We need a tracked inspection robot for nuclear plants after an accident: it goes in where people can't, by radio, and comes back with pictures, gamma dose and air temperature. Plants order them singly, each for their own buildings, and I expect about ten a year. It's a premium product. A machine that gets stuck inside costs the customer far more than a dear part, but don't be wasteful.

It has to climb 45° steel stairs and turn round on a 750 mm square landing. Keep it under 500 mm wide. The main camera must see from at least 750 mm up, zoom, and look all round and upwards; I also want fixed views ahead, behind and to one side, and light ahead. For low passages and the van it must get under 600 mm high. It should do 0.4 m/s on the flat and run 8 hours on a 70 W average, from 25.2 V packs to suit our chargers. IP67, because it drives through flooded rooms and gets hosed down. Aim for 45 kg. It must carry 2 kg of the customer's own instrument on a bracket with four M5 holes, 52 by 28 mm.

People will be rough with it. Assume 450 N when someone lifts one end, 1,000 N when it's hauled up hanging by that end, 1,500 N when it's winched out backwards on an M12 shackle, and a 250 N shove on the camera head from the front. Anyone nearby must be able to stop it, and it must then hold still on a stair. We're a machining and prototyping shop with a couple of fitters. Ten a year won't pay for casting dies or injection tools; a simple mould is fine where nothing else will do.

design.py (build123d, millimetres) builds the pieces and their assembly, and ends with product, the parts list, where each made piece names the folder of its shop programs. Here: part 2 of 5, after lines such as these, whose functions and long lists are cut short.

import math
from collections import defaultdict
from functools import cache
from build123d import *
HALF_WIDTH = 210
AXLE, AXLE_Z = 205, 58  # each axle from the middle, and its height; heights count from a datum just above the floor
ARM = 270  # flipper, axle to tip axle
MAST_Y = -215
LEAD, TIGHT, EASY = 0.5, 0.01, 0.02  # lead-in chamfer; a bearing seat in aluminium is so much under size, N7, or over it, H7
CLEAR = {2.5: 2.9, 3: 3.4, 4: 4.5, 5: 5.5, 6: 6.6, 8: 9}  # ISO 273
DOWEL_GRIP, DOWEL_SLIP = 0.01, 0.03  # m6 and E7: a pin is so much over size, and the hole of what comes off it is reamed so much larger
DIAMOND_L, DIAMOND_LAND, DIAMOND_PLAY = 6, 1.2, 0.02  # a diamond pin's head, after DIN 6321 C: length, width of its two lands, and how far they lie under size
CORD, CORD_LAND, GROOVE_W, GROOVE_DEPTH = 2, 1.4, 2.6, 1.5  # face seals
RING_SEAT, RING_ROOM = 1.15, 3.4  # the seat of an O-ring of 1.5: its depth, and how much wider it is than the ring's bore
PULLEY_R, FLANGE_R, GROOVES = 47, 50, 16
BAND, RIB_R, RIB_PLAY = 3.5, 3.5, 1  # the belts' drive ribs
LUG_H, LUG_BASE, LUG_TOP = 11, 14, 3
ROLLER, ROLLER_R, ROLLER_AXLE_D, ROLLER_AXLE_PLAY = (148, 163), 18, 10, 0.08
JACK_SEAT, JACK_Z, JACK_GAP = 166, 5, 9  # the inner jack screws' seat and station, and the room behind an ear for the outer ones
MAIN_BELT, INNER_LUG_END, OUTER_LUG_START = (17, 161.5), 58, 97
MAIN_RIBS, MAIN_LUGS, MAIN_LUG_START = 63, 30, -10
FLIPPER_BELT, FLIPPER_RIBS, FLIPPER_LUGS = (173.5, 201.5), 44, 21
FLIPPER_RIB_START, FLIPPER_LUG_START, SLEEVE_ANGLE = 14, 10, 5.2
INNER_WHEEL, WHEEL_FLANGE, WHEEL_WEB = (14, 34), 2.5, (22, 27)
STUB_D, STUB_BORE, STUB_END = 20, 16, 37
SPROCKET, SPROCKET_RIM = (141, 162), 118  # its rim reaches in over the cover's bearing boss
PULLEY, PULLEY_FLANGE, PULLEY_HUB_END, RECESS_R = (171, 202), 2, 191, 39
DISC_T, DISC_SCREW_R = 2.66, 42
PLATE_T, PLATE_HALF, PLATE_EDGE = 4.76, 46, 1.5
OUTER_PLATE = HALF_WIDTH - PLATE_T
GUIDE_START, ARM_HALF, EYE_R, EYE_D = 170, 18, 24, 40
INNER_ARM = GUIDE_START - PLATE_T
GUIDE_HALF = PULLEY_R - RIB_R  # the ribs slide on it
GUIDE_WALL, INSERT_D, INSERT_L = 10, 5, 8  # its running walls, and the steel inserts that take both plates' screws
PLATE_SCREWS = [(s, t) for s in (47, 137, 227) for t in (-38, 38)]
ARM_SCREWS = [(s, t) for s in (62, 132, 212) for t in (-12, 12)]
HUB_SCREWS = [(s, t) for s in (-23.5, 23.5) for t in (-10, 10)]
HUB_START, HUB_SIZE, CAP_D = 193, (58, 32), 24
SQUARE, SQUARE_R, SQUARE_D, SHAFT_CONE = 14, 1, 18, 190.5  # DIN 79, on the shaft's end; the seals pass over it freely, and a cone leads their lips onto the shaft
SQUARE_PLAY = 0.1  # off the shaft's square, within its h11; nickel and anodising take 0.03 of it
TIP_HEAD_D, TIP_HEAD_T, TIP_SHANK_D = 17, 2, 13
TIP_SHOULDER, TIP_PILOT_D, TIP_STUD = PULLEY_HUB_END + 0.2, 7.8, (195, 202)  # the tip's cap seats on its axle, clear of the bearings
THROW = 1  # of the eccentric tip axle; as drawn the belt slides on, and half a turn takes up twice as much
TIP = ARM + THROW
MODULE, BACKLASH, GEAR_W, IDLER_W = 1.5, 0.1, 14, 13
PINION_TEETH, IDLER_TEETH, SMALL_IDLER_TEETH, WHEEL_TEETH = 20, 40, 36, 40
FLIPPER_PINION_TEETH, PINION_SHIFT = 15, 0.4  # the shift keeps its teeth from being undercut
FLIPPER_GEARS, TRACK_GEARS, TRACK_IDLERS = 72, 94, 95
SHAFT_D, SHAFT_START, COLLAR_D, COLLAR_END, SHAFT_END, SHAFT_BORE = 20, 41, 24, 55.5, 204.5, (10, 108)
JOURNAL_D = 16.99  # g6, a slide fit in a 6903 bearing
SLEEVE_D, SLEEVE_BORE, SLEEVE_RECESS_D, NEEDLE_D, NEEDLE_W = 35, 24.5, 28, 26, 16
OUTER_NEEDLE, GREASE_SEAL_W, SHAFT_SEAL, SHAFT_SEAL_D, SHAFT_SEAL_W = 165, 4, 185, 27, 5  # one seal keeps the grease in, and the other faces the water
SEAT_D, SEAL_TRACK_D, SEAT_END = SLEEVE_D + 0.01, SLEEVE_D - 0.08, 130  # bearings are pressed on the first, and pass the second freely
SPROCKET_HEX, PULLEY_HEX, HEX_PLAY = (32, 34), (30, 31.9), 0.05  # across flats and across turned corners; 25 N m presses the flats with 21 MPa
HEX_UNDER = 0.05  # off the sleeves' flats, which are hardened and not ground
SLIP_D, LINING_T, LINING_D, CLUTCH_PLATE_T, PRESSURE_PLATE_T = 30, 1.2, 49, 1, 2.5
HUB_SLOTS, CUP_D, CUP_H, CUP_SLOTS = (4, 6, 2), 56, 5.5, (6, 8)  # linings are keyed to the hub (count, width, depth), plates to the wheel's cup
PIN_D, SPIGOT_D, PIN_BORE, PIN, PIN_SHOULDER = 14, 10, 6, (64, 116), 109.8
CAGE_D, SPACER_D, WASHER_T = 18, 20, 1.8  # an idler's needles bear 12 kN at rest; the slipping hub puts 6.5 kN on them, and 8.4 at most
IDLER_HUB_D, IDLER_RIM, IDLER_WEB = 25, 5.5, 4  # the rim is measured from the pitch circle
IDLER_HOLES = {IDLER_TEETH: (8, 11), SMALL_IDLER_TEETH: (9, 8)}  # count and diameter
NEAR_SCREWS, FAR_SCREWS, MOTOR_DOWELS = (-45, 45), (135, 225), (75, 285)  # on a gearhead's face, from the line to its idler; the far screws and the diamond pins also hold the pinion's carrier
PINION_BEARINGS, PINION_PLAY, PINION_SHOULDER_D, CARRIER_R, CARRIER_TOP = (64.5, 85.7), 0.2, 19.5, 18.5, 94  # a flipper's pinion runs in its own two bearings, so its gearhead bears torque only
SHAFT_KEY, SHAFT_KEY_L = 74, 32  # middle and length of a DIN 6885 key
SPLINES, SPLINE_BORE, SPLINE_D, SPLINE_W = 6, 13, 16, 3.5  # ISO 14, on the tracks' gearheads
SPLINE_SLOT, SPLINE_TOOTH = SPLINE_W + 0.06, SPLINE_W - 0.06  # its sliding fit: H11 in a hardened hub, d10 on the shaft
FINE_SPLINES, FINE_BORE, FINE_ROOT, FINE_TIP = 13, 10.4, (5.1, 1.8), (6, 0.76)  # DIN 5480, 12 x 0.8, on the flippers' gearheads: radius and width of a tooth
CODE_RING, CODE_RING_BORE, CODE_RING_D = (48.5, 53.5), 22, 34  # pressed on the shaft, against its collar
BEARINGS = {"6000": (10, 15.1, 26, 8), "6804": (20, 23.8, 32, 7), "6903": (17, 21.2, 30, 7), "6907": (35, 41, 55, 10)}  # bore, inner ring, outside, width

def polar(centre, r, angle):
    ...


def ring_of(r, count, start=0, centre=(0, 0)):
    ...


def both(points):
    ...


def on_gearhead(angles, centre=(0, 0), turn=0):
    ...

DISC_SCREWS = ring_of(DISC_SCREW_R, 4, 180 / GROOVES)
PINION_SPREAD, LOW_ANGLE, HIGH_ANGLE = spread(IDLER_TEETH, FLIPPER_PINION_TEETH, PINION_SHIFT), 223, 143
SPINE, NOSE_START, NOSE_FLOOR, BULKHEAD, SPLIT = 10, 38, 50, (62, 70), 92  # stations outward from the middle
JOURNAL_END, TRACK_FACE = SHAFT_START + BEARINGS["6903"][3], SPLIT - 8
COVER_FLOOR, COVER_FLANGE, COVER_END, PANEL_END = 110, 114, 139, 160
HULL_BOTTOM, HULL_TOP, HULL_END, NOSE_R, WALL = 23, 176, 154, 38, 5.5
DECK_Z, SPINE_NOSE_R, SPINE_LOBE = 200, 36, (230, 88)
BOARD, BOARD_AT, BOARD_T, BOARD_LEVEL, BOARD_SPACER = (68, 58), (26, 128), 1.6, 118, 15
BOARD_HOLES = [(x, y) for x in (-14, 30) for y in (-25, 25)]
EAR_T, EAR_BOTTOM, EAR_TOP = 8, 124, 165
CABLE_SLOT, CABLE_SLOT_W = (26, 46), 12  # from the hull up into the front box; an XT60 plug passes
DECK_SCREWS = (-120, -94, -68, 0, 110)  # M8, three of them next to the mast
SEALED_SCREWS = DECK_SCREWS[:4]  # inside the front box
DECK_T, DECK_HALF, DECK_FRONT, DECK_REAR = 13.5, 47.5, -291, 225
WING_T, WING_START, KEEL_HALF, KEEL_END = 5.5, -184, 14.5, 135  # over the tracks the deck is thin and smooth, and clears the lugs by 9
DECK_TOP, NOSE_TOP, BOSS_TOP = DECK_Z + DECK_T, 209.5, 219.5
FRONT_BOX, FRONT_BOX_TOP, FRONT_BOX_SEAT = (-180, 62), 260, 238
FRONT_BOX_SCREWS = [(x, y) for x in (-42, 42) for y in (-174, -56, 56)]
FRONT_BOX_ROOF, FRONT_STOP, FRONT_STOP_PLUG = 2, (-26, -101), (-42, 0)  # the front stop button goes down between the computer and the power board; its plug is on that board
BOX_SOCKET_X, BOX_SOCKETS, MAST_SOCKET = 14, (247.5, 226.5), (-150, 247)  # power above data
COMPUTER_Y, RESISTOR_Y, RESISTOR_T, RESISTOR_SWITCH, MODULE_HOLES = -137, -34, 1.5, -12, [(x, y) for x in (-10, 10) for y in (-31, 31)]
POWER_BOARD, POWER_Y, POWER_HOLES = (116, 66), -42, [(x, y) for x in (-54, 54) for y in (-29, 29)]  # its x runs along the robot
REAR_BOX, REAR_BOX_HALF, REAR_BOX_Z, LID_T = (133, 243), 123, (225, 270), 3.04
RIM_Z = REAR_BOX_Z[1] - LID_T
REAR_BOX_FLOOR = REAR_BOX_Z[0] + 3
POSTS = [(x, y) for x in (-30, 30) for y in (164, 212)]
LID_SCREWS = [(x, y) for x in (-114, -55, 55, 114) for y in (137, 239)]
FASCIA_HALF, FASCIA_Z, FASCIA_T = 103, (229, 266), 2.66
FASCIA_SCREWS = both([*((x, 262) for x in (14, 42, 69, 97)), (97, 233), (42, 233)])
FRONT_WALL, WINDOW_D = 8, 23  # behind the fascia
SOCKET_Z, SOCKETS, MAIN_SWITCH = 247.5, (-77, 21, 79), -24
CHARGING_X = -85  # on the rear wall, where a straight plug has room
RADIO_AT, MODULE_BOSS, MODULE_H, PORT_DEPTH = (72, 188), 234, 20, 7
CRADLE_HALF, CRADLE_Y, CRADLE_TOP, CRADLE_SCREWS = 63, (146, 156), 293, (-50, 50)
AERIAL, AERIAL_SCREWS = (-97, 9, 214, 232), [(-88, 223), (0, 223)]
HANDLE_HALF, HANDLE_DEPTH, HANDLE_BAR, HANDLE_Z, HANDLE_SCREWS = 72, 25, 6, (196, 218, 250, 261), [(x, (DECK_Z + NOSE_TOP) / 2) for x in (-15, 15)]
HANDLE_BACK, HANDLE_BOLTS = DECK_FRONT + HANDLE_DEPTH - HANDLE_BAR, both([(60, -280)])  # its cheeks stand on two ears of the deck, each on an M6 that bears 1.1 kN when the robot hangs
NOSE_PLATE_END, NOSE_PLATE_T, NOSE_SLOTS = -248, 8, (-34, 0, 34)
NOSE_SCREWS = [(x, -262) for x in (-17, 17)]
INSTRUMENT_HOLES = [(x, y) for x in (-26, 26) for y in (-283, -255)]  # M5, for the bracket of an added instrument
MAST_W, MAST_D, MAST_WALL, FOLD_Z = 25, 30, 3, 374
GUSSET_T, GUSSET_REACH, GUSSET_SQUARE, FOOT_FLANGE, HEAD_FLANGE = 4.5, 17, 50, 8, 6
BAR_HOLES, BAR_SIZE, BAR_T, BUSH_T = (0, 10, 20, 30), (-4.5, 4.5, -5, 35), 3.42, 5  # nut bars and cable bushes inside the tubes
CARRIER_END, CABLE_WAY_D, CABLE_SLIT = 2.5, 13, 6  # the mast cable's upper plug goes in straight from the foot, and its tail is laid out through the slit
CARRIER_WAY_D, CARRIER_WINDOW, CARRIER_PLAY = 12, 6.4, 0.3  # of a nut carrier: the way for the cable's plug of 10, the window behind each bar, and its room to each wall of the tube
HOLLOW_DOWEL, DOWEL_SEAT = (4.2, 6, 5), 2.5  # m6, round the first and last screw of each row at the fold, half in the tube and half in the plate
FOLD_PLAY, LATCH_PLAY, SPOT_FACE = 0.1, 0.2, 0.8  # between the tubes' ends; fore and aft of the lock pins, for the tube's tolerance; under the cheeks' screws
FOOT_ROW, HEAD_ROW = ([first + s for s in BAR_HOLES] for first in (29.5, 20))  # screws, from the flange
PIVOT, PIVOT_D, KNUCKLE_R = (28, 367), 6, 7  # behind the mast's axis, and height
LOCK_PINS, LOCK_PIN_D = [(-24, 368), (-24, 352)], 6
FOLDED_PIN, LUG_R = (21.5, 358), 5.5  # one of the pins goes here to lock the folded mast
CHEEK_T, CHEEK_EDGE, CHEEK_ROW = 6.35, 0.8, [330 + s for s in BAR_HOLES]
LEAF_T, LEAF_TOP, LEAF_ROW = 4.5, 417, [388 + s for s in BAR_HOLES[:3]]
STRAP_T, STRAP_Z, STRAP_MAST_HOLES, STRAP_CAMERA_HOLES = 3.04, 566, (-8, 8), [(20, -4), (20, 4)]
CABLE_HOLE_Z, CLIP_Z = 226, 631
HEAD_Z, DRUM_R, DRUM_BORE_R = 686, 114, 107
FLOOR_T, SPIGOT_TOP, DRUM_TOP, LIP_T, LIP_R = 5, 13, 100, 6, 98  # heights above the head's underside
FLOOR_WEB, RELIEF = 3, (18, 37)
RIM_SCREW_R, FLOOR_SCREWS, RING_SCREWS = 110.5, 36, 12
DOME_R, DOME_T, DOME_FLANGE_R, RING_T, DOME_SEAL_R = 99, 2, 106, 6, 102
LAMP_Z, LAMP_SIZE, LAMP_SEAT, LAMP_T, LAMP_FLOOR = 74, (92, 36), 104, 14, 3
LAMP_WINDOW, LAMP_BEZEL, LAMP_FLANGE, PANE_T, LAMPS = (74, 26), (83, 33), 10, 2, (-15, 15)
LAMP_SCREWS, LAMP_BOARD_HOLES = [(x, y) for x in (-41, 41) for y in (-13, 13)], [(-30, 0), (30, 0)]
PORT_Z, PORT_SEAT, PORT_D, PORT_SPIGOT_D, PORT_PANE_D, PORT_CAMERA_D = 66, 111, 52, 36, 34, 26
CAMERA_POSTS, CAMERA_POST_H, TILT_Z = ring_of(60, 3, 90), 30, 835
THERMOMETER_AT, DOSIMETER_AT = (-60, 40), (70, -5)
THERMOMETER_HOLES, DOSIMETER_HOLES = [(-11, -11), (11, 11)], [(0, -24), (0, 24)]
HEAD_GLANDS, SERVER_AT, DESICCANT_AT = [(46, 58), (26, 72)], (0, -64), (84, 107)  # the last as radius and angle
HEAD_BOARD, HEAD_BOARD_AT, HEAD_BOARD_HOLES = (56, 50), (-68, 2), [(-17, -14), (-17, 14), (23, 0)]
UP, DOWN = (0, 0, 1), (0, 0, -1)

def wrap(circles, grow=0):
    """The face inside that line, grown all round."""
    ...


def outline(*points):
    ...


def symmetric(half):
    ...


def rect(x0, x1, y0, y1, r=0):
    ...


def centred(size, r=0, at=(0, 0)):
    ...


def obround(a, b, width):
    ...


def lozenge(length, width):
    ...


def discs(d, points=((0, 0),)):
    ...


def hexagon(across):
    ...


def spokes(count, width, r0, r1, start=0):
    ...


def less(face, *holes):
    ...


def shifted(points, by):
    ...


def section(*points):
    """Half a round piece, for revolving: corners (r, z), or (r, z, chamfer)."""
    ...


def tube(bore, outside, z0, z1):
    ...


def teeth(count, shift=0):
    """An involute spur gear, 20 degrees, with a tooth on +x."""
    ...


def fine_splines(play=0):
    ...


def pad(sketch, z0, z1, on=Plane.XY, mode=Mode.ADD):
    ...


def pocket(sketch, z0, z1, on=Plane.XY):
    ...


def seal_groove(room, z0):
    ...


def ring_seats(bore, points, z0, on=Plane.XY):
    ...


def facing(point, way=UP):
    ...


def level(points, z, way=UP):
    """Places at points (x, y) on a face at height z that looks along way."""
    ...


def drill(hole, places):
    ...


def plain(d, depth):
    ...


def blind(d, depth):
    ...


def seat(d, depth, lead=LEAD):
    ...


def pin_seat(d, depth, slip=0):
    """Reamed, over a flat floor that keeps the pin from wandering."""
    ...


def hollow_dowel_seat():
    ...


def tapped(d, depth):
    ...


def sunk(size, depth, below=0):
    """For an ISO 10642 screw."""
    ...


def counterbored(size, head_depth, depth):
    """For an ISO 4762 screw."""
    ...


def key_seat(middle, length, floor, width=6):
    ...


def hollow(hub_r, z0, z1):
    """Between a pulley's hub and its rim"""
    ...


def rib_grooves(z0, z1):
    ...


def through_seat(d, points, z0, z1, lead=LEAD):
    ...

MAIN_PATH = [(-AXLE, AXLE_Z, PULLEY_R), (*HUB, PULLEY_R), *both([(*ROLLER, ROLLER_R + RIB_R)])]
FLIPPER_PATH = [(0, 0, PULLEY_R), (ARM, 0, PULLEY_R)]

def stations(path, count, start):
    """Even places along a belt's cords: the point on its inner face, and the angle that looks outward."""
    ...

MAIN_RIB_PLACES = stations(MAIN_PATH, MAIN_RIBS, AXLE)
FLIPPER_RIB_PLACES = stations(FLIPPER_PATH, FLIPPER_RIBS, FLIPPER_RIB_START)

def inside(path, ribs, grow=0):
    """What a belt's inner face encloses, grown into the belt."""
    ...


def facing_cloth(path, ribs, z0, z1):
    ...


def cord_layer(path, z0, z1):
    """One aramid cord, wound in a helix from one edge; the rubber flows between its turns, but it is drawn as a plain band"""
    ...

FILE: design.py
def lugs(places):
    with BuildSketch() as sketch:
        with Locations(*(Location(point, angle) for point, angle in places)):
            Polygon((1.5, -LUG_BASE / 2), (BAND + LUG_H, -LUG_TOP / 2), (BAND + LUG_H, LUG_TOP / 2), (1.5, LUG_BASE / 2), align=None)
    return sketch.sketch


@cache
def make_main_facing():
    return facing_cloth(MAIN_PATH, MAIN_RIB_PLACES, *MAIN_BELT)


@cache
def make_main_cords():
    return cord_layer(MAIN_PATH, *MAIN_BELT)


@cache
def make_main_belt():
    """The rubber is vulcanised onto the facing and round the cords, which set the belt's length within 0.8. It is cured in its fitted shape, not as a round loop"""
    tread = lugs(stations(MAIN_PATH, MAIN_LUGS, AXLE + MAIN_LUG_START))
    with BuildPart() as part:
        pad(less(wrap(MAIN_PATH, BAND), inside(MAIN_PATH, MAIN_RIB_PLACES)), *MAIN_BELT)
        pad(tread, MAIN_BELT[0], INNER_LUG_END)
        pad(tread, OUTER_LUG_START, MAIN_BELT[1])
        add([make_main_facing(), make_main_cords()], mode=Mode.SUBTRACT)
    return part.part


FLIPPER_EDGES = [side * (FLIPPER_BELT[1] - FLIPPER_BELT[0]) / 2 for side in (-1, 1)]


@cache
def make_flipper_facing():
    return facing_cloth(FLIPPER_PATH, FLIPPER_RIB_PLACES, *FLIPPER_EDGES)


@cache
def make_flipper_cords():
    return cord_layer(FLIPPER_PATH, *FLIPPER_EDGES)


@cache
def make_flipper_belt():
    with BuildPart() as part:
        pad(less(wrap(FLIPPER_PATH, BAND), inside(FLIPPER_PATH, FLIPPER_RIB_PLACES)), *FLIPPER_EDGES)
        pad(lugs(stations(FLIPPER_PATH, FLIPPER_LUGS, FLIPPER_LUG_START)), *FLIPPER_EDGES)
        add([make_flipper_facing(), make_flipper_cords()], mode=Mode.SUBTRACT)
    return part.part


@cache
def make_inner_wheel():
    (z0, z1), (web0, web1), seat_r = INNER_WHEEL, WHEEL_WEB, (BEARINGS["6804"][2] - TIGHT) / 2
    with BuildPart() as part:
        revolve(section((seat_r, z0, LEAD), (FLANGE_R, z0, LEAD), (FLANGE_R, z0 + WHEEL_FLANGE, LEAD), (PULLEY_R, z0 + WHEEL_FLANGE), (PULLEY_R, z1), (seat_r, z1, LEAD), (seat_r, web1), (14, web1), (14, web0), (seat_r, web0)), Axis.Z)
        rib_grooves(z0 + WHEEL_FLANGE, z1)
        hollow(seat_r + 3, z0 + 3, z1)
    return part.part


@cache
def make_stub_axle():
    """Carries the inner wheels of both sides"""
    clip = WHEEL_WEB[1] + 7
    half = [(STUB_D / 2, clip), (9.5, clip), (9.5, clip + 1.3), (STUB_D / 2, clip + 1.3), (STUB_D / 2, STUB_END, 0.3), (STUB_BORE / 2, STUB_END)]  # groove for DIN 471
    with BuildPart() as part:
        revolve(section(*((r, -z, *rest) for r, z, *rest in half[::-1]), *half), Axis.Z)
    return part.part


@cache
def make_wheel_spacer():
    with BuildPart() as part:
        revolve(tube(STUB_D + 0.1, 23.5, 0, WHEEL_WEB[0] - 7 - SPINE), Axis.Z)
    return part.part


@cache
def make_roller():
    bore, length = ROLLER_AXLE_D / 2 + 0.15, PANEL_END - EAR_T - SPINE - 0.8
    waists = [point for z in (20, 81) for point in ((ROLLER_R, z), (10, z), (10, z + 40), (ROLLER_R, z + 40))]
    with BuildPart() as part:
        revolve(section((bore, 0, LEAD), (ROLLER_R, 0, 1), *waists, (ROLLER_R, length, 1), (bore, length, LEAD)), Axis.Z)
    return part.part


@cache
def make_roller_axle():
    r, end = (ROLLER_AXLE_D - ROLLER_AXLE_PLAY) / 2, PANEL_END - EAR_T + 4.8
    with BuildPart() as part:
        revolve(section((0, 0.3), (r, 0.3, LEAD), (r, end, LEAD), (0, end)), Axis.Z)
        drill(plain(4, 2 * ROLLER_AXLE_D), [facing((ROLLER_AXLE_D, 0, JACK_Z), (1, 0, 0))])  # for the jack screw
    return part.part


def disc_holes(z):
    drill(tapped(3, 6.5), level(DISC_SCREWS, z))


@cache
def make_sprocket():
    (z0, z1), bore = SPROCKET, SPROCKET_HEX[0] / 2
    with BuildPart() as part:
        revolve(section((bore, z0, LEAD), (RECESS_R + 0.5, z0), (RECESS_R + 0.5, SPROCKET_RIM), (PULLEY_R, SPROCKET_RIM, LEAD), (PULLEY_R, z1), (bore, z1, LEAD)), Axis.Z)
        rib_grooves(SPROCKET_RIM, z1)
        pocket(hexagon(SPROCKET_HEX[0] + HEX_PLAY), z0, z1)
        hollow(EYE_R - 2, z0 + 3, z1)
        disc_holes(z1)
    return part.part


def flipper_pulley(*bore):
    z0, z1 = PULLEY
    revolve(section(*bore, (FLANGE_R, z0, LEAD), (FLANGE_R, z0 + PULLEY_FLANGE, LEAD), (PULLEY_R, z0 + PULLEY_FLANGE), (PULLEY_R, z1), (RECESS_R, z1, LEAD), (RECESS_R, PULLEY_HUB_END)), Axis.Z)
    rib_grooves(z0 + PULLEY_FLANGE, z1)
    disc_holes(z1)


@cache
def make_root_pulley():
    with BuildPart() as part:
        flipper_pulley((PULLEY_HEX[0] / 2, PULLEY_HUB_END, LEAD), (PULLEY_HEX[0] / 2, PULLEY[0], LEAD))
        pocket(hexagon(PULLEY_HEX[0] + HEX_PLAY), PULLEY[0], PULLEY_HUB_END)
        hollow(EYE_R - 3, PULLEY[0] + 3, PULLEY_HUB_END)
    return part.part


@cache
def make_tip_pulley():
    r, width = (BEARINGS["6000"][2] - TIGHT) / 2, BEARINGS["6000"][3]
    with BuildPart() as part:
        flipper_pulley((r, PULLEY_HUB_END, LEAD), (r, PULLEY_HUB_END - width), (r - 2, PULLEY_HUB_END - width), (r - 2, PULLEY[0] + width), (r, PULLEY[0] + width), (r, PULLEY[0], LEAD))
        hollow(r + 3.5, PULLEY[0] + 3, PULLEY_HUB_END)
    return part.part


@cache
def make_pulley_disc():
    with BuildPart() as part:
        pad(less(discs(2 * FLANGE_R), discs(2 * RECESS_R - 5)), 0, DISC_T)
        drill(sunk(3, DISC_T), level(DISC_SCREWS, DISC_T))
    return part.part


# ---------------------------------------------------------------- shafts and gears
def sleeve(collar_r):
    """Its end steps down over two hexagons, and a cone leads the seal's lips onto their track."""
    z0, z1, needle, seal, (inner, outer) = TRACK_GEARS, PULLEY_HUB_END, NEEDLE_D / 2, SHAFT_SEAL_D / 2, SPROCKET
    revolve(section((needle, z0, LEAD), (collar_r, z0), (collar_r, z0 + GEAR_W), (20, z0 + GEAR_W), (20, COVER_FLOOR), (SEAT_D / 2, COVER_FLOOR), (SEAT_D / 2, SEAT_END), (SEAL_TRACK_D / 2, SEAT_END),
                    (SEAL_TRACK_D / 2, COVER_END), (SPROCKET_HEX[1] / 2, inner), (SPROCKET_HEX[1] / 2, outer, LEAD), (PULLEY_HEX[1] / 2, outer), (PULLEY_HEX[1] / 2, z1, LEAD),
                    (seal, z1, LEAD), (seal, SHAFT_SEAL), (needle, SHAFT_SEAL - LEAD), (needle, OUTER_NEEDLE), (SLEEVE_BORE / 2, OUTER_NEEDLE), (SLEEVE_BORE / 2, z0 + NEEDLE_W), (needle, z0 + NEEDLE_W)), Axis.Z)
    pocket(discs(SLEEVE_RECESS_D), z0 + NEEDLE_W + 2, OUTER_NEEDLE - 3)
    for (across, _), start in ((SPROCKET_HEX, inner), (PULLEY_HEX, PULLEY[0])):
        pocket(less(discs(2 * SLEEVE_D), hexagon(across - HEX_UNDER)), start, z1)


@cache
def make_drive_sleeve():
    with BuildPart() as part:
        sleeve(22)
        pad(less(teeth(WHEEL_TEETH), discs(40)), TRACK_GEARS, TRACK_GEARS + GEAR_W)
    return part.part


@cache
def make_idle_sleeve():
    with BuildPart() as part:
        sleeve(20)
    return part.part


@cache
def make_flipper_shaft():
    r, ring, (z0, z1) = SHAFT_D / 2 - 0.01, CODE_RING_BORE / 2 + 0.01, CODE_RING
    with BuildPart() as part:
        revolve(section((0, SHAFT_START), (JOURNAL_D / 2, SHAFT_START, LEAD), (JOURNAL_D / 2, JOURNAL_END), (10.5, JOURNAL_END), (10.5, z0), (ring, z0 + LEAD), (ring, z1), (COLLAR_D / 2, z1), (COLLAR_D / 2, COLLAR_END),
                        (r, COLLAR_END), (r, SHAFT_CONE), (SQUARE_D / 2, HUB_START), (SQUARE_D / 2, SHAFT_END, LEAD), (0, SHAFT_END)), Axis.Z)
        pocket(less(discs(SHAFT_D + 2), centred([SQUARE - SQUARE_PLAY] * 2)), HUB_START, SHAFT_END)
        key_seat(SHAFT_KEY, SHAFT_KEY_L, SHAFT_D / 2 - 3.5)  # DIN 6885
        drill(tapped(6, 14.5), level([(0, 0)], SHAFT_END))
        drill(blind(*SHAFT_BORE), level([(0, 0)], SHAFT_START, DOWN))
    return part.part


def gear(count, bore, width=GEAR_W):
    pad(teeth(count), 0, width)
    through_seat(bore, [(0, 0)], 0, width)


@cache
def make_pinion():
    with BuildPart() as part:
        gear(PINION_TEETH, SPLINE_BORE)
        pocket(spokes(SPLINES, SPLINE_SLOT, SPLINE_BORE / 2 - 1, SPLINE_D / 2 + 0.1), 0, GEAR_W)
    return part.part


@cache
def make_flipper_pinion():
    """It floats on the gearhead's splines, between its own two bearings."""
    (z0, outer), r, shoulder, width = PINION_BEARINGS, JOURNAL_D / 2, PINION_SHOULDER_D / 2, BEARINGS["6903"][3]
    with BuildPart() as part:
        revolve(section((0, z0), (r, z0, LEAD), (r, z0 + width), (shoulder, z0 + width), (shoulder, outer - PINION_PLAY), (r, outer - PINION_PLAY), (r, outer + width, LEAD), (0, outer + width)), Axis.Z)
        pad(teeth(FLIPPER_PINION_TEETH, PINION_SHIFT), FLIPPER_GEARS, FLIPPER_GEARS + IDLER_W)
        through_seat(FINE_BORE, [(0, 0)], z0, outer + width)
        pocket(fine_splines(), z0, outer + width)
    return part.part


@cache
def make_pinion_carrier():
    """A cup over a flipper's pinion, open toward the idler on +x; its waist lets the second idler's pin pass."""
    (_, _, outside, width), foot, roof = BEARINGS["6903"], BULKHEAD[1], PINION_BEARINGS[1]
    dowels, far = on_gearhead(MOTOR_DOWELS), on_gearhead(FAR_SCREWS)
    waists = [(*polar((0, 0), 30, angle), -11) for angle in (103, -103)]
    with BuildPart() as part:
        pad(wrap([(0, 0, CARRIER_R), (*dowels[0], 4), waists[0], *((*at, 5) for at in far), waists[1], (*dowels[1], 4)]), foot, CARRIER_TOP)
        pocket(discs(MODULE * (IDLER_TEETH + 2) + 1.6, [(PINION_SPREAD, 0)]), foot, roof)
        pocket(discs(outside + 1.2), foot, roof)
        drill(seat(outside - TIGHT, width, 0.3), level([(0, 0)], roof, DOWN))
        pocket(discs(outside - 4), roof, CARRIER_TOP)
        drill(pin_seat(4, DIAMOND_L, DOWEL_SLIP), level(dowels, foot, DOWN))
        drill(counterbored(4, 4.4, CARRIER_TOP - foot), level(far, CARRIER_TOP))
    return part.part


def idler(count):
    """Its needles run in its own hardened bore."""
    rim, (holes, hole_d) = MODULE * count - 2 * IDLER_RIM, IDLER_HOLES[count]
    with BuildPart() as part:
        gear(count, CAGE_D, IDLER_W)
        pocket(less(discs(rim), discs(IDLER_HUB_D)), IDLER_WEB, IDLER_W)
        drill(plain(hole_d, IDLER_WEB), level(ring_of((IDLER_HUB_D + rim) / 4, holes), IDLER_WEB))
    return part.part


@cache
def make_idler():
    return idler(IDLER_TEETH)


@cache
def make_small_idler():
    return idler(SMALL_IDLER_TEETH)


@cache
def make_flipper_wheel():
    with BuildPart() as part:
        gear(WHEEL_TEETH, SLIP_D + 0.05)
        pad(less(discs(CUP_D), discs(LINING_D + 0.6), spokes(CUP_SLOTS[0], CUP_SLOTS[1] + 0.1, SLIP_D / 2, CUP_D)), -CUP_H, 0)
    return part.part


@cache
def make_idler_pin():
    """It stands in the bulkhead and in the cover, and is the inner raceway of its idlers' needles."""
    r, spigot, (z0, z1) = PIN_D / 2 - 0.01, SPIGOT_D / 2 - 0.01, PIN
    with BuildPart() as part:
        revolve(section((PIN_BORE / 2, z0), (spigot, z0, LEAD), (spigot, BULKHEAD[1]), (r, BULKHEAD[1]), (r, PIN_SHOULDER, LEAD), (spigot, PIN_SHOULDER), (spigot, z1, LEAD), (PIN_BORE / 2, z1)), Axis.Z)
    return part.part


# ---------------------------------------------------------------- flippers, along +x from the root
def waisted(end_r, half, fillet_r, *tip):
    """An arm with a round root that is wider than its shank; its tip is the same, unless its circles are given."""
    x = math.ceil(math.sqrt((end_r + fillet_r) ** 2 - (half + fillet_r) ** 2))
    waist = [(s, -half - fillet_r, -fillet_r) for s in ([x] if tip else [x, TIP - x])]
    return wrap([(0, 0, end_r), *waist, *(tip or [(TIP, 0, end_r)]), *((s, -t, r) for s, t, r in waist[::-1])])


@cache
def make_outer_plate():
    with BuildPart() as part:
        pad(waisted(FLANGE_R, PLATE_HALF, 8), 0, PLATE_T)
        fillet(part.faces().sort_by(Axis.Z)[-1].edges(), PLATE_EDGE)
        drill(seat(CAP_D, PLATE_T, 0.3), level([(0, 0)], PLATE_T))
        drill(plain(TIP_HEAD_D + 0.2, TIP_HEAD_T), level([(TIP, 0)], PLATE_T))
        drill(plain(TIP_SHANK_D, PLATE_T), level([(TIP, 0)], PLATE_T))
        drill(sunk(5, PLATE_T), level(HUB_SCREWS, PLATE_T))
        drill(sunk(3, PLATE_T), level(PLATE_SCREWS, PLATE_T))
        pocket(wrap([(80, 0, 12), (ARM - 67, -20, 12), (ARM - 67, 20, 12)]), 0, 2.2)  # it narrows toward the root, where the plate bends most
    return part.part


@cache
def make_inner_arm():
    with BuildPart() as part:
        pad(less(waisted(EYE_R, ARM_HALF, 10, (ARM + 6, 9 - ARM_HALF, 9), (ARM + 6, ARM_HALF - 9, 9)), discs(EYE_D)), 0, PLATE_T)
        drill(sunk(3, PLATE_T), level(ARM_SCREWS, PLATE_T))
        drill(sunk(5, PLATE_T), level([(TIP, 0)], PLATE_T))
    return part.part


@cache
def make_arm_bush():
    z0, z1, r, bore = SPROCKET[1] + 0.2, PULLEY[0] - 0.2, EYE_D / 2 - 0.1, PULLEY_HEX[1] / 2 + 0.12
    with BuildPart() as part:
        revolve(section((bore, z0, LEAD), (EYE_R, z0), (EYE_R, INNER_ARM), (r, INNER_ARM), (r, z1, LEAD), (bore, z1)), Axis.Z)
    return part.part


INSERTS = level(PLATE_SCREWS, OUTER_PLATE) + level(ARM_SCREWS, GUIDE_START, DOWN)


@cache
def make_belt_guide():
    t, clear = GUIDE_HALF - 4, -FLANGE_R - 1.5
    with BuildPart() as part:
        pad(wrap([(44, -t, 4), (ARM - 40, -t, 4), (ARM, 0, clear), (ARM - 40, t, 4), (44, t, 4), (0, 0, clear)]), GUIDE_START, OUTER_PLATE)
        for s0, s1 in ((68, 126), (143, 206)):
            pocket(rect(s0, s1, GUIDE_WALL - GUIDE_HALF, GUIDE_HALF - GUIDE_WALL, 10), GUIDE_START + 2.5, OUTER_PLATE)
        drill(blind(INSERT_D - 0.7, INSERT_L + 2), INSERTS)
    return part.part


@cache
def make_flipper_hub():
    """Behind the outer plate"""
    with BuildPart() as part:
        pad(centred(HUB_SIZE, 6), HUB_START, OUTER_PLATE)
        pocket(centred((SQUARE, SQUARE), SQUARE_R), HUB_START, OUTER_PLATE)
        drill(plain(5, OUTER_PLATE - HUB_START), level(HUB_SCREWS, OUTER_PLATE))
    return part.part


@cache
def make_shaft_cap():
    r = CAP_D / 2 - 0.03
    with BuildPart() as part:
        revolve(section((0, 0), (r, 0, LEAD), (r, PLATE_T, 0.8), (0, PLATE_T)), Axis.Z)
        drill(sunk(6, PLATE_T), level([(0, 0)], PLATE_T))
    return part.part


@cache
def make_tip_axle():
    """Its foot is screwed to the inner arm; the pulley then slides onto its eccentric journal"""
    (start, end), pilot = TIP_STUD, TIP_PILOT_D / 2 - 0.02
    with BuildPart() as part:
        revolve(section((0, GUIDE_START), (6.5, GUIDE_START), (6.5, PULLEY[0]), (pilot, PULLEY[0]), (pilot, start, 0.3), (2.3, start), (2.3, start + 1.6), (3, start + 1.6), (3, end, 0.7), (0, end)), Axis.Z)
        pad(discs(9.98, [(-THROW, 0)]), PULLEY[0], TIP_SHOULDER)
        drill(tapped(5, 9), level([(0, 0)], GUIDE_START, DOWN))
    return part.part


@cache
def make_tip_cap():
    """It carries the axle in the outer plate, and turns it to tension the belt."""
    shank, head, pilot_end = TIP_SHANK_D / 2 - 0.03, HALF_WIDTH - TIP_HEAD_T, TIP_STUD[0] + 0.3
    with BuildPart() as part:
        revolve(section((0, TIP_SHOULDER), (shank, TIP_SHOULDER, 0.3), (shank, head), (TIP_HEAD_D / 2, head), (TIP_HEAD_D / 2, HALF_WIDTH, LEAD), (0, HALF_WIDTH)), Axis.Z)
        drill(tapped(6, TIP_STUD[1] + 0.7 - TIP_SHOULDER), level([(0, 0)], TIP_SHOULDER, DOWN))
        drill(plain(TIP_PILOT_D, pilot_end - TIP_SHOULDER), level([(0, 0)], TIP_SHOULDER, DOWN))
        drill(blind(2, 2), level(ring_of(4, 2, 90), HALF_WIDTH))  # for a face spanner
    return part.part


# ---------------------------------------------------------------- deck
FOOT_SCREWS = [(x * GUSSET_SQUARE / 2, y * GUSSET_SQUARE / 2) for y in (-1, 1) for x in (-1, 1)]
REAR_OUTLINE = (-REAR_BOX_HALF, REAR_BOX_HALF, *REAR_BOX, 8)
FASCIA_OUTLINE = (-FASCIA_HALF, FASCIA_HALF, *FASCIA_Z, 3)
WINDOWS = [(x, SOCKET_Z) for x in (*SOCKETS, MAIN_SWITCH)]
FRONT = (0, -1, 0)
POWER_POSTS = [(y, POWER_Y + x) for x, y in POWER_HOLES]

WALL_SOCKETS = [*(Plane((BOX_SOCKET_X, FRONT_BOX[1], z), (-1, 0, 0), (0, 1, 0)).location for z in BOX_SOCKETS), Plane((DECK_HALF, *MAST_SOCKET), FRONT, (1, 0, 0)).location]
STOP_PLACE, CHARGING_PLACE = (facing((x, REAR_BOX[1], SOCKET_Z), (0, 1, 0)) for x in (0, CHARGING_X))
FRONT_STOP_PLACE = facing((*FRONT_STOP, FRONT_BOX_TOP))


def cable_slot(more=0):
    return obround(*((0, y) for y in CABLE_SLOT), CABLE_SLOT_W + more)


def front_room():
    """Inside the front box, less the bosses of its screws"""
    (x, first), (_, middle), (_, last) = FRONT_BOX_SCREWS[3:]
    side, front, rear = DECK_HALF - WALL - 6, FRONT_BOX[0] + WALL + 6, FRONT_BOX[1] - WALL - 6
    return symmetric([(x - 13, front, 6), (x, first, -7.5), (side, first + 13, 6), (side, middle - 13, 6), (x, middle, -7.5), (side, middle + 13, 6), (side, last - 13, 6), (x, last, -7.5), (x - 13, rear, 6)])


def rear_room():
    """Inside the rear box, likewise"""
    (x, first), (_, last) = LID_SCREWS[4:6]
    side, front, rear = REAR_BOX_HALF - WALL, REAR_BOX[0] + FRONT_WALL, REAR_BOX[1] - WALL
    boss = lambda y, screw_y: [(x - 10.8, y, 6), (x, screw_y, -7), (x + 10.8, y, 6)]
    return symmetric([*boss(front + 6, first), (side - 20, front + 20, 20), (side - 20, rear - 20, 20), *boss(rear - 6, last)[::-1]])


@cache
def make_deck():
    wide = HANDLE_HALF + 10
    with BuildPart() as part:
        pad(outline(*symmetric([(HANDLE_HALF, DECK_FRONT, 1), (HANDLE_HALF, HANDLE_BACK, 1), (DECK_HALF, HANDLE_BACK, 6), (DECK_HALF, DECK_REAR, 2)])), DECK_Z, DECK_TOP)
        pocket(outline(*symmetric([(KEEL_HALF, KEEL_END, 6), (KEEL_HALF, WING_START, 10), (wide, WING_START, 0), (wide, DECK_REAR + 10, 0)])), DECK_Z, DECK_TOP - WING_T)
        pocket(rect(-wide, wide, DECK_FRONT - 10, NOSE_PLATE_END + 0.2), NOSE_TOP, DECK_TOP)  # under the nose plate
        pad(discs(14, POSTS), DECK_TOP, BOSS_TOP)
        pad(discs(7, POWER_POSTS), DECK_TOP, BOSS_TOP)
        drill(sunk(8, DECK_T), level([(0, y) for y in DECK_SCREWS], DECK_TOP))
        ring_seats(10, [(0, y) for y in SEALED_SCREWS], DECK_Z)
        pocket(cable_slot(), DECK_Z, DECK_TOP)
        pocket(cable_slot(2 + RING_ROOM), DECK_Z, DECK_Z + RING_SEAT)
        drill(plain(8, DECK_T), level([(0, MAST_Y)], DECK_TOP))  # drains the mast
        drill(tapped(3, 6), level(shifted(MODULE_HOLES, (0, COMPUTER_Y)), DECK_TOP) + level(POWER_POSTS, BOSS_TOP))
        drill(tapped(4, 7.5), level([(0, RESISTOR_Y)], DECK_TOP))
        drill(plain(4, DECK_T), level(FRONT_BOX_SCREWS + NOSE_SCREWS, DECK_TOP))
        drill(plain(5, BOSS_TOP - DECK_Z), level(POSTS, BOSS_TOP))
        drill(plain(6, DECK_T), level(shifted(FOOT_SCREWS, (0, MAST_Y)), DECK_TOP))
        drill(tapped(5, 11.5), [facing((x, DECK_FRONT, z), FRONT) for x, z in HANDLE_SCREWS])
        drill(plain(CLEAR[6], NOSE_TOP - DECK_Z), level(HANDLE_BOLTS, NOSE_TOP))
    return part.part


@cache
def make_front_box():
    with BuildPart() as part:
        pad(rect(-DECK_HALF, DECK_HALF, *FRONT_BOX, 5), DECK_TOP, FRONT_BOX_TOP)
        chamfer(part.faces().sort_by(Axis.Z)[-1].edges(), 1)
        pocket(wrap(front_room()), DECK_TOP, FRONT_BOX_TOP - FRONT_BOX_ROOF)
        seal_groove(front_room(), DECK_TOP)
        drill(counterbored(4, FRONT_BOX_TOP - FRONT_BOX_SEAT, FRONT_BOX_TOP - DECK_TOP), level(FRONT_BOX_SCREWS, FRONT_BOX_TOP))
        drill(plain(12, WALL), WALL_SOCKETS)
        drill(plain(16, FRONT_BOX_ROOF), [FRONT_STOP_PLACE])
    return part.part


@cache
def make_rear_box():
    bosses = shifted(MODULE_HOLES, RADIO_AT)
    with BuildPart() as part:
        pad(rect(*REAR_OUTLINE), REAR_BOX_Z[0], RIM_Z)
        pocket(wrap(rear_room()), REAR_BOX_FLOOR, RIM_Z)
        seal_groove(rear_room(), RIM_Z - GROOVE_DEPTH)
        pad(discs(8, bosses), REAR_BOX_FLOOR, MODULE_BOSS)
        pocket(discs(WINDOW_D, WINDOWS), -REAR_BOX[0] - FRONT_WALL - 1, -REAR_BOX[0], Plane.XZ)
        ring_seats(WINDOW_D + 1, WINDOWS, -REAR_BOX[0] - RING_SEAT, Plane.XZ)
        drill(tapped(3, 5.9), level(bosses, MODULE_BOSS))
        drill(tapped(3, 6), level(LID_SCREWS, RIM_Z))
        drill(tapped(3, 4.5), [facing((x, REAR_BOX[0], z), FRONT) for x, z in FASCIA_SCREWS])
        drill(plain(CLEAR[5], 3), level(POSTS, REAR_BOX_FLOOR))
        drill(plain(16, WALL), [STOP_PLACE])
        drill(plain(12.2, WALL), [CHARGING_PLACE])
    return part.part


@cache
def make_lid():
    with BuildPart() as part:
        pad(rect(*REAR_OUTLINE), 0, LID_T)
        drill(sunk(3, LID_T), level(LID_SCREWS, LID_T))
        drill(plain(CLEAR[4], LID_T), level([(x, sum(CRADLE_Y) / 2) for x in CRADLE_SCREWS], LID_T))
        drill(plain(CLEAR[3], LID_T), level(AERIAL_SCREWS, LID_T))
    return part.part


@cache
def make_fascia():
    with BuildPart() as part:
        pad(less(rect(*FASCIA_OUTLINE), discs(CLEAR[3], FASCIA_SCREWS), discs(12.2, WINDOWS[1:3]), discs(16.2, WINDOWS[::3])), 0, FASCIA_T)
    return part.part


@cache
def make_cradle():
    """The drum lies in it when the mast is folded."""
    width = CRADLE_Y[1] - CRADLE_Y[0]
    with BuildPart() as part:
        pad(less(rect(-CRADLE_HALF, CRADLE_HALF, REAR_BOX_Z[1], CRADLE_TOP, 1), discs(2 * DRUM_R, [(0, sum(PIVOT))])), 0, width)
        drill(tapped(4, 11), [facing((x, REAR_BOX_Z[1], width / 2), FRONT) for x in CRADLE_SCREWS])
    return part.part


@cache
def make_handle():
    bottom, bar, window, top = HANDLE_Z
    inner = DECK_HALF + 0.3
    with BuildPart() as part:
        pad(outline(*symmetric([(HANDLE_HALF, bottom, 3), (HANDLE_HALF, 224, 10), (57, top, 4)])), 0, HANDLE_DEPTH)
        pocket(rect(-inner, inner, bottom - 10, window, 6), 0, HANDLE_DEPTH - HANDLE_BAR)
        pocket(rect(-HANDLE_HALF - 1, HANDLE_HALF + 1, bottom - 10, NOSE_TOP), 0, HANDLE_DEPTH - HANDLE_BAR)  # for the deck's ears
        pocket(rect(-inner, inner, bar, window, 6), 0, HANDLE_DEPTH)
        drill(sunk(5, HANDLE_BAR), level(HANDLE_SCREWS, HANDLE_DEPTH))
        drill(tapped(6, 12.5), [facing((x, NOSE_TOP, HANDLE_BACK - y), FRONT) for x, y in HANDLE_BOLTS])
    return part.part


@cache
def make_nose_plate():
    """The seat of an added instrument."""
    with BuildPart() as part:
        pad(rect(0.5 - DECK_HALF, DECK_HALF - 0.5, DECK_FRONT + 0.2, NOSE_PLATE_END, 2), 0, NOSE_PLATE_T)
        for x in NOSE_SLOTS:
            pocket(rect(x - 1.75, x + 1.75, DECK_FRONT, NOSE_PLATE_END + 1), NOSE_PLATE_T - 3, NOSE_PLATE_T)
        drill(sunk(4, NOSE_PLATE_T), level(NOSE_SCREWS, NOSE_PLATE_T))
        drill(plain(5, NOSE_PLATE_T), level(INSTRUMENT_HOLES, NOSE_PLATE_T))
    return part.part


# ---------------------------------------------------------------- mast, about its own axis
def mast_tube(z0, z1):
    pad(less(centred((MAST_W, MAST_D), 1), centred((MAST_W - 2 * MAST_WALL, MAST_D - 2 * MAST_WALL))), z0, z1)


def ends_of(row):
    return row[0], row[-1]


def on_faces(heights, out=0):
    """Places on the middle of the mast's front and rear."""
    return [facing((0, way * (MAST_D / 2 + out), z), (0, way, 0)) for way in (-1, 1) for z in heights]


def on_sides(points, out=0):
    return [facing((way * (MAST_W / 2 + out), y, z), (way, 0, 0)) for way in (-1, 1) for y, z in points]


@cache
def make_lower_mast():
    with BuildPart() as part:
        mast_tube(DECK_TOP, FOLD_Z - FOLD_PLAY)
        drill(plain(CLEAR[4], MAST_WALL), on_faces([DECK_TOP + z for z in FOOT_ROW]) + on_sides([(0, z) for z in CHEEK_ROW]))
        drill(seat(HOLLOW_DOWEL[1], MAST_WALL, 0.3), on_sides([(0, z) for z in ends_of(CHEEK_ROW)]))
        drill(plain(CABLE_WAY_D, MAST_WALL), on_sides([(0, CABLE_HOLE_Z)])[1:])
        pocket(rect(-CABLE_SLIT / 2, CABLE_SLIT / 2, DECK_TOP, CABLE_HOLE_Z), MAST_W / 2 - MAST_WALL, MAST_W / 2, Plane.YZ)
    return part.part


@cache
def make_upper_mast():
    with BuildPart() as part:
        mast_tube(FOLD_Z, HEAD_Z)
        drill(plain(CLEAR[4], MAST_WALL), on_faces([*LEAF_ROW, *(HEAD_Z - z for z in HEAD_ROW)]))
        drill(seat(HOLLOW_DOWEL[1], MAST_WALL, 0.3), on_faces(ends_of(LEAF_ROW)))
        drill(plain(3, MAST_WALL), on_sides([(y, STRAP_Z) for y in STRAP_MAST_HOLES]) + on_sides([(0, CLIP_Z)])[:1])
    return part.part


@cache
def make_nut_bar():
    with BuildPart() as part:
        pad(rect(*BAR_SIZE, 2), 0, BAR_T)
        drill(plain(4, BAR_T), level([(0, s) for s in BAR_HOLES], BAR_T))
    return part.part


@cache
def make_nut_carrier():
    """It holds a pair of nut bars behind their holes until the screws are in; the bars stand proud of it, and make a push fit in the tube"""
    bore, (_, half, z0, z1) = (MAST_W - 2 * MAST_WALL, MAST_D - 2 * MAST_WALL), BAR_SIZE
    with BuildPart() as part:
        pad(less(centred([size - 2 * CARRIER_PLAY for size in bore], 1), discs(CARRIER_WAY_D)), z0 - CARRIER_END, z1 + CARRIER_END)
        chamfer([edge for face in part.faces().filter_by(Plane.XY) for edge in face.outer_wire().edges()], LEAD)
        for turn in range(4):
            face, depth = Plane.YZ.rotated((0, 0, 90 * turn)), bore[turn % 2] / 2
            pocket(rect(*BAR_SIZE, 2), depth - BAR_T, depth, face)
            pocket(rect(-CARRIER_WINDOW / 2, CARRIER_WINDOW / 2, z0, z1), 0, depth, face)  # for the screws' tips
            pocket(rect(-2.5, 2.5, z0 - CARRIER_END, z0 + 1), depth - 1, depth, face)  # and for that of the cable clip's screw
    return part.part


@cache
def make_mast_bush():
    """Keeps the cable off the edges of the fold"""
    with BuildPart() as part:
        pad(less(centred((MAST_W - 2 * MAST_WALL, MAST_D - 2 * MAST_WALL), 1), discs(CABLE_WAY_D)), 0, BUSH_T)
    return part.part


def gusset(half, shoulder, height, flange, row, screw):
    """An angle: the upright lies on the mast, z = 0, and the flange stands out from it along y = 0."""
    with BuildPart() as part:
        pad(outline(*symmetric([(half, 0, 0), (half, shoulder, 4), (MAST_W / 2, height, 2)])), 0, GUSSET_T)
        pad(rect(-half, half, 0, flange), GUSSET_T, GUSSET_REACH)
        drill(plain(CLEAR[4], GUSSET_T), level([(0, y) for y in row], GUSSET_T))
        drill(plain(CLEAR[screw], flange), [facing((x * GUSSET_SQUARE / 2, 0, (GUSSET_SQUARE - MAST_D) / 2), FRONT) for x in (-1, 1)])
    return part.part


@cache
def make_foot_gusset():
    return gusset(34, 36, 73, FOOT_FLANGE, FOOT_ROW, 6)


@cache
def make_head_gusset():
    return gusset(44, 8, 62, HEAD_FLANGE, HEAD_ROW, 5)


@cache
def make_hinge_cheek():
    with BuildPart() as part:
        pad(outline((-15, 322, 2), (11, 322, 2), (14, 337, 4), (35, 350, 4), (35, FOLD_Z + 1, 5), (-32, FOLD_Z + 1, 3), (-32, 345, 3), (-15, 338, 4)), 0, CHEEK_T)
        chamfer(part.faces().sort_by(Axis.Z)[-1].edges(), CHEEK_EDGE)
        drill(counterbored(4, SPOT_FACE, CHEEK_T), level([(0, z) for z in CHEEK_ROW], CHEEK_T))
        drill(hollow_dowel_seat(), level([(0, z) for z in ends_of(CHEEK_ROW)], 0, DOWN))
        through_seat(PIVOT_D, [PIVOT, *LOCK_PINS, FOLDED_PIN], 0, CHEEK_T, 0.3)
    return part.part


@cache
def make_right_hinge_cheek():
    with BuildPart() as part:
        add(make_hinge_cheek().mirror(Plane.XY))
    return part.part


@cache
def make_hinge_leaf():
    face, half = MAST_D / 2, MAST_W / 2 - 0.2
    lug = (PIVOT[0] + PIVOT[1] - FOLDED_PIN[1], PIVOT[1] + FOLDED_PIN[0] - PIVOT[0])  # a quarter turn brings it to the folded pin's hole
    with BuildPart() as part:
        pad(wrap([(face + 1, FOLD_Z + 2, 1), (*PIVOT, KNUCKLE_R), (*lug, LUG_R), (*PIVOT, KNUCKLE_R), (face + LEAF_T + 4, FOLD_Z + 8, -4), (face + LEAF_T - 1, LEAF_TOP - 1, 1), (face + 1, LEAF_TOP - 1, 1)]), -half, half)
        through_seat(PIVOT_D, [PIVOT, lug], -half, half, 0.3)
        drill(plain(CLEAR[4], LEAF_T), [facing((face + LEAF_T, z, 0), (1, 0, 0)) for z in LEAF_ROW])
        drill(hollow_dowel_seat(), [facing((face, z, 0), (-1, 0, 0)) for z in ends_of(LEAF_ROW)])
    return part.part


@cache
def make_latch_block():
    face, half, front = -MAST_D / 2, MAST_W / 2 - 0.2, -32
    with BuildPart() as part:
        pad(outline((front, 345, 2), (face - 1.5, 345, 1), (face - 1.5, FOLD_Z, 4), (face, FOLD_Z + 2, 0), (face, LEAF_TOP, 1), (face - LEAF_T, LEAF_TOP, 1), (face - LEAF_T, FOLD_Z + 3, 4), (front, FOLD_Z + 3, 2)), -half, half)
        for y, z in LOCK_PINS:
            pocket(obround((y - LATCH_PLAY, z), (y + LATCH_PLAY, z), LOCK_PIN_D), -half, half)
        chamfer([edge for side in part.faces().filter_by(Plane.XY) for wire in side.inner_wires() for edge in wire.edges()], LEAD)
        drill(plain(CLEAR[4], LEAF_T), [facing((face - LEAF_T, z, 0), (-1, 0, 0)) for z in LEAF_ROW])
        drill(hollow_dowel_seat(), [facing((face, z, 0), (1, 0, 0)) for z in ends_of(LEAF_ROW)])
    return part.part


@cache
def make_camera_strap():
    with BuildPart() as part:
        pad(less(centred((50, 17), 2), discs(CLEAR[3], [*((y, 0) for y in STRAP_MAST_HOLES), *both(STRAP_CAMERA_HOLES)])), 0, STRAP_T)
    return part.part


# ---------------------------------------------------------------- head
FLOOR_RING, DOME_RING = ring_of(RIM_SCREW_R, FLOOR_SCREWS), ring_of(RIM_SCREW_R, RING_SCREWS, 15)
FLOOR_CORD_Z = (FLOOR_T + SPIGOT_TOP) / 2
HEAD_POSTS = shifted([(y, x) for x, y in MODULE_HOLES], SERVER_AT) + shifted(HEAD_BOARD_HOLES, HEAD_BOARD_AT)


@cache
def make_drum_floor():
    r, low, high = DRUM_BORE_R - 0.05, FLOOR_CORD_Z - 1.35, FLOOR_CORD_Z + 1.35
    with BuildPart() as part:
        revolve(section((0, 0), (DRUM_R, 0, LEAD), (DRUM_R, FLOOR_T), (r, FLOOR_T), (r, low), (r - 1.55, low), (r - 1.55, high), (r, high), (r, SPIGOT_TOP, 0.8), (r - 4, SPIGOT_TOP), (r - 4, FLOOR_WEB), (0, FLOOR_WEB)), Axis.Z)
        for d, points, top in ((13, FOOT_SCREWS, SPIGOT_TOP), (10, CAMERA_POSTS, SPIGOT_TOP), (7, HEAD_POSTS, SPIGOT_TOP), (20, [(0, 0)], FLOOR_T)):  # bosses
            pad(discs(d, points), FLOOR_WEB, top)
        pad(obround(*HEAD_GLANDS, 20), FLOOR_WEB, FLOOR_T)
        drill(plain(CLEAR[3], FLOOR_T), level([*FLOOR_RING, *shifted(THERMOMETER_HOLES, THERMOMETER_AT), *shifted(DOSIMETER_HOLES, DOSIMETER_AT)], FLOOR_T))
        drill(tapped(4, 7.5), level(CAMERA_POSTS, SPIGOT_TOP))
        drill(tapped(3, 6), level(HEAD_POSTS, SPIGOT_TOP))
        drill(tapped(5, 7), level(FOOT_SCREWS, 0, DOWN))
        drill(plain(10, FLOOR_WEB), level([THERMOMETER_AT, DOSIMETER_AT], FLOOR_WEB))
        ring_seats(14, [THERMOMETER_AT, DOSIMETER_AT], 0)
        drill(plain(12, FLOOR_T), level([(0, 0), *HEAD_GLANDS], FLOOR_T))
    return part.part


@cache
def make_drum():
    with BuildPart() as part:
        revolve(section((DRUM_BORE_R, FLOOR_T, 0.8), (DRUM_R, FLOOR_T), (DRUM_R, DRUM_TOP), (LIP_R, DRUM_TOP, LEAD), (LIP_R, DRUM_TOP - LIP_T), (DRUM_BORE_R, DRUM_TOP - LIP_T)), Axis.Z)
        revolve(tube(2 * DRUM_BORE_R - 1, 2 * RIM_SCREW_R, *RELIEF), Axis.Z, mode=Mode.SUBTRACT)
        pocket(less(discs(2 * DOME_SEAL_R + GROOVE_W), discs(2 * DOME_SEAL_R - GROOVE_W)), DRUM_TOP - GROOVE_DEPTH, DRUM_TOP)
        pocket(centred([size + 0.3 for size in LAMP_SIZE], 5.15, (0, LAMP_Z)), LAMP_SEAT, DRUM_R + 1, Plane.XZ)
        pocket(centred((70, LAMP_SIZE[1] + 0.3), 5, (0, LAMP_Z)), LIP_R, LAMP_SEAT, Plane.XZ)
        drill(plain(3, 8), [facing((x, -LAMP_SEAT, LAMP_Z + z), FRONT) for x, z in LAMP_SCREWS])
        drill(plain(PORT_D + 0.4, 4), [facing((-PORT_SEAT - 4, 0, PORT_Z), (-1, 0, 0))])
        drill(plain(PORT_SPIGOT_D, 10), [facing((-PORT_SEAT, 0, PORT_Z), (-1, 0, 0))])
        drill(tapped(3, 8), level(FLOOR_RING, FLOOR_T, DOWN))
        drill(tapped(3, 4.6), level(DOME_RING, DRUM_TOP))
    return part.part


@cache
def make_dome_ring():
    with BuildPart() as part:
        revolve(section((DOME_FLANGE_R + 0.5, 0), (DRUM_R + 1.5, 0, LEAD), (DRUM_R + 1.5, RING_T, 1), (DOME_R + 1, RING_T, LEAD), (DOME_R + 1, DOME_T, LEAD), (DOME_FLANGE_R + 0.5, DOME_T)), Axis.Z)
        drill(sunk(3, RING_T), level(DOME_RING, RING_T))
    return part.part


def dome_section(inset):
    """Half the dome's outline, drawn in by inset: a half ball on a short drafted skirt."""
    r, foot = DOME_R - inset, DOME_R - inset + 0.35
    with BuildSketch(Plane.XZ) as sketch:
        with BuildLine():
            start = polar((0, RING_T), r, 3)
            Polyline((0, RING_T + r), (0, 0), (foot + 0.05, 0), start)
            ThreePointArc(start, polar((0, RING_T), r, 45), (0, RING_T + r))
        make_face()
    return sketch.sketch


@cache
def make_dome():
    with BuildPart() as part:
        revolve(dome_section(0), Axis.Z)
        pad(discs(2 * DOME_FLANGE_R), 0, DOME_T)
        revolve(dome_section(DOME_T), Axis.Z, mode=Mode.SUBTRACT)
    return part.part


LAMP_PANE = [size + 3 for size in LAMP_WINDOW]


@cache
def make_lamp_housing():
    with BuildPart() as part:
        pad(centred(LAMP_SIZE, 5), 0, LAMP_FLANGE)
        pad(lozenge(*LAMP_BEZEL), LAMP_FLANGE, LAMP_T)
        chamfer(part.faces().sort_by(Axis.Z)[-1].edges(), 0.8)
        pocket(lozenge(*LAMP_WINDOW), LAMP_FLOOR, LAMP_T)
        pocket(lozenge(*(size + 0.4 for size in LAMP_PANE)), LAMP_T - PANE_T, LAMP_T)
        drill(plain(CLEAR[3], LAMP_FLANGE), level(LAMP_SCREWS, LAMP_FLANGE))
        drill(plain(2.5, LAMP_FLOOR), level(LAMP_BOARD_HOLES, LAMP_FLOOR))
        pocket(obround((0, -6), (0, 6), 8), 0, LAMP_FLOOR)  # for the lead
    return part.part


@cache
def make_lamp_pane():
    with BuildPart() as part:
        pad(lozenge(*LAMP_PANE), 0, PANE_T)
    return part.part


@cache
def make_port_bezel():
    bore, spigot, pane = PORT_CAMERA_D / 2 + 0.05, PORT_SPIGOT_D / 2 - 0.05, PORT_PANE_D / 2 + 0.2
    with BuildPart() as part:
        revolve(section((bore, -16, LEAD), (spigot, -16, LEAD), (spigot, 0), (PORT_D / 2, 0), (PORT_D / 2, 7, 2), (pane, 7, 1), (pane, 5.5 - PANE_T), (bore, 5.5 - PANE_T)), Axis.Z)
        drill(plain(3, 6), [facing((spigot, 0, -11), (1, 0, 0))])  # set screw
    return part.part


@cache
def make_port_pane():
    with BuildPart() as part:
        pad(discs(PORT_PANE_D), 0, PANE_T)
    return part.part


# ---------------------------------------------------------------- boards
def bare_board(size, holes):
    with BuildPart() as part:
        pad(less(centred(size, 2), discs(3.2, holes)), 0, BOARD_T)
    return part.part


@cache
def make_driver_board():
    return bare_board(BOARD, BOARD_HOLES)


@cache
def make_power_board():
    return bare_board(POWER_BOARD, POWER_HOLES)


@cache
def make_head_board():
    return bare_board(HEAD_BOARD, HEAD_BOARD_HOLES)


LAMP_BOARD = [size - 1.5 for size in LAMP_WINDOW]


@cache
def make_lamp_board():
    with BuildPart() as part:
        pad(less(lozenge(*LAMP_BOARD), discs(2.7, LAMP_BOARD_HOLES)), 0, BOARD_T)
    return part.part


# ---------------------------------------------------------------- bought pieces
def turned(*sections):
    with BuildPart() as part:
        for half in sections:
            revolve(half, Axis.Z)
    return part.part


def screw(profile, key, top, depth):
    with BuildPart() as part:
        revolve(section(*profile), Axis.Z)
        pocket(hexagon(key), top - depth, top)
    return part.part


@cache
def make_cap_screw(d, length):
    head, key = {3: (5.5, 2.5), 4: (7, 3), 5: (8.5, 4), 6: (10, 5)}[d]  # ISO 4762
    return screw([(0, -length), (d / 2, -length, 0.12 * d), (d / 2, 0), (head / 2, 0), (head / 2, d, 0.1 * d), (0, d)], key, d, 0.55 * d)


@cache
def make_sunk_screw(d, length):
    key = {3: 2, 4: 2.5, 5: 3, 6: 4, 8: 5}[d]  # ISO 10642
    return screw([(0, -length), (d / 2, -length, 0.1 * d), (d / 2, -0.62 * d), (1.12 * d, 0), (0, 0)], key, 0, 0.44 * d)


@cache
def make_button_screw(d, length):
    key, r, high = {2.5: 1.5, 3: 2, 4: 2.5}[d], 0.95 * d, 0.55 * d  # ISO 7380
    return screw([(0, -length), (d / 2, -length, 0.12 * d), (d / 2, 0), (r, 0), (r, 0.15 * high), (0.8 * r, 0.6 * high), (0.45 * r, high), (0, high)], key, high, 0.6 * high)


@cache
def make_jack_screw():
    with BuildPart() as part:
        revolve(section((0, -20), (1.5, -20, 0.36), (1.5, 0), (0, 0)), Axis.Z)  # ISO 4017
        pad(hexagon(5.5), 0, 2)
    return part.part


@cache
def make_set_screw():
    return screw([(0, -5), (1.5, -5, 0.4), (1.5, 0), (0, 0)], 1.5, 0, 2)  # ISO 4026


@cache
def make_dowel(d, length):
    return turned(section((0, 0), (d / 2, 0, 0.4), (d / 2, length, 0.4), (0, length)))  # ISO 2338


@cache
def make_diamond_pin(d, length):
    """A dowel whose head, at z = 0, bears only on two lands, on its y axis; along x it leaves room for the holes' scatter."""
    r, land, slope = (d - DIAMOND_PLAY) / 2, DIAMOND_LAND / 2, math.tan(math.radians(30))
    y, shank = math.sqrt(r**2 - land**2) + land / slope, (d + DOWEL_GRIP) / 2
    with BuildPart() as part:
        revolve(section((0, 0), (r, 0, 0.4), (r, DIAMOND_L), (shank, DIAMOND_L), (shank, length, 0.4), (0, length)), Axis.Z)
        pocket(less(discs(2 * d), outline((0, -y, 0), (y * slope, 0, 0), (0, y, 0), (-y * slope, 0, 0))), 0, DIAMOND_L)
    return part.part


@cache
def make_ring(bore, outside, width):
    return turned(tube(bore, outside, 0, width))


def make_inner_ring(size):
    bore, ring, _, width = BEARINGS[size]
    return make_ring(bore, ring, width)


def make_outer_ring(size):
    _, ring, outside, width = BEARINGS[size]
    return make_ring(ring + 0.2, outside, width)


@cache
def make_nut(bore, across, height):
    with BuildPart() as part:
        pad(less(hexagon(across), discs(bore)), 0, height)
    return part.part
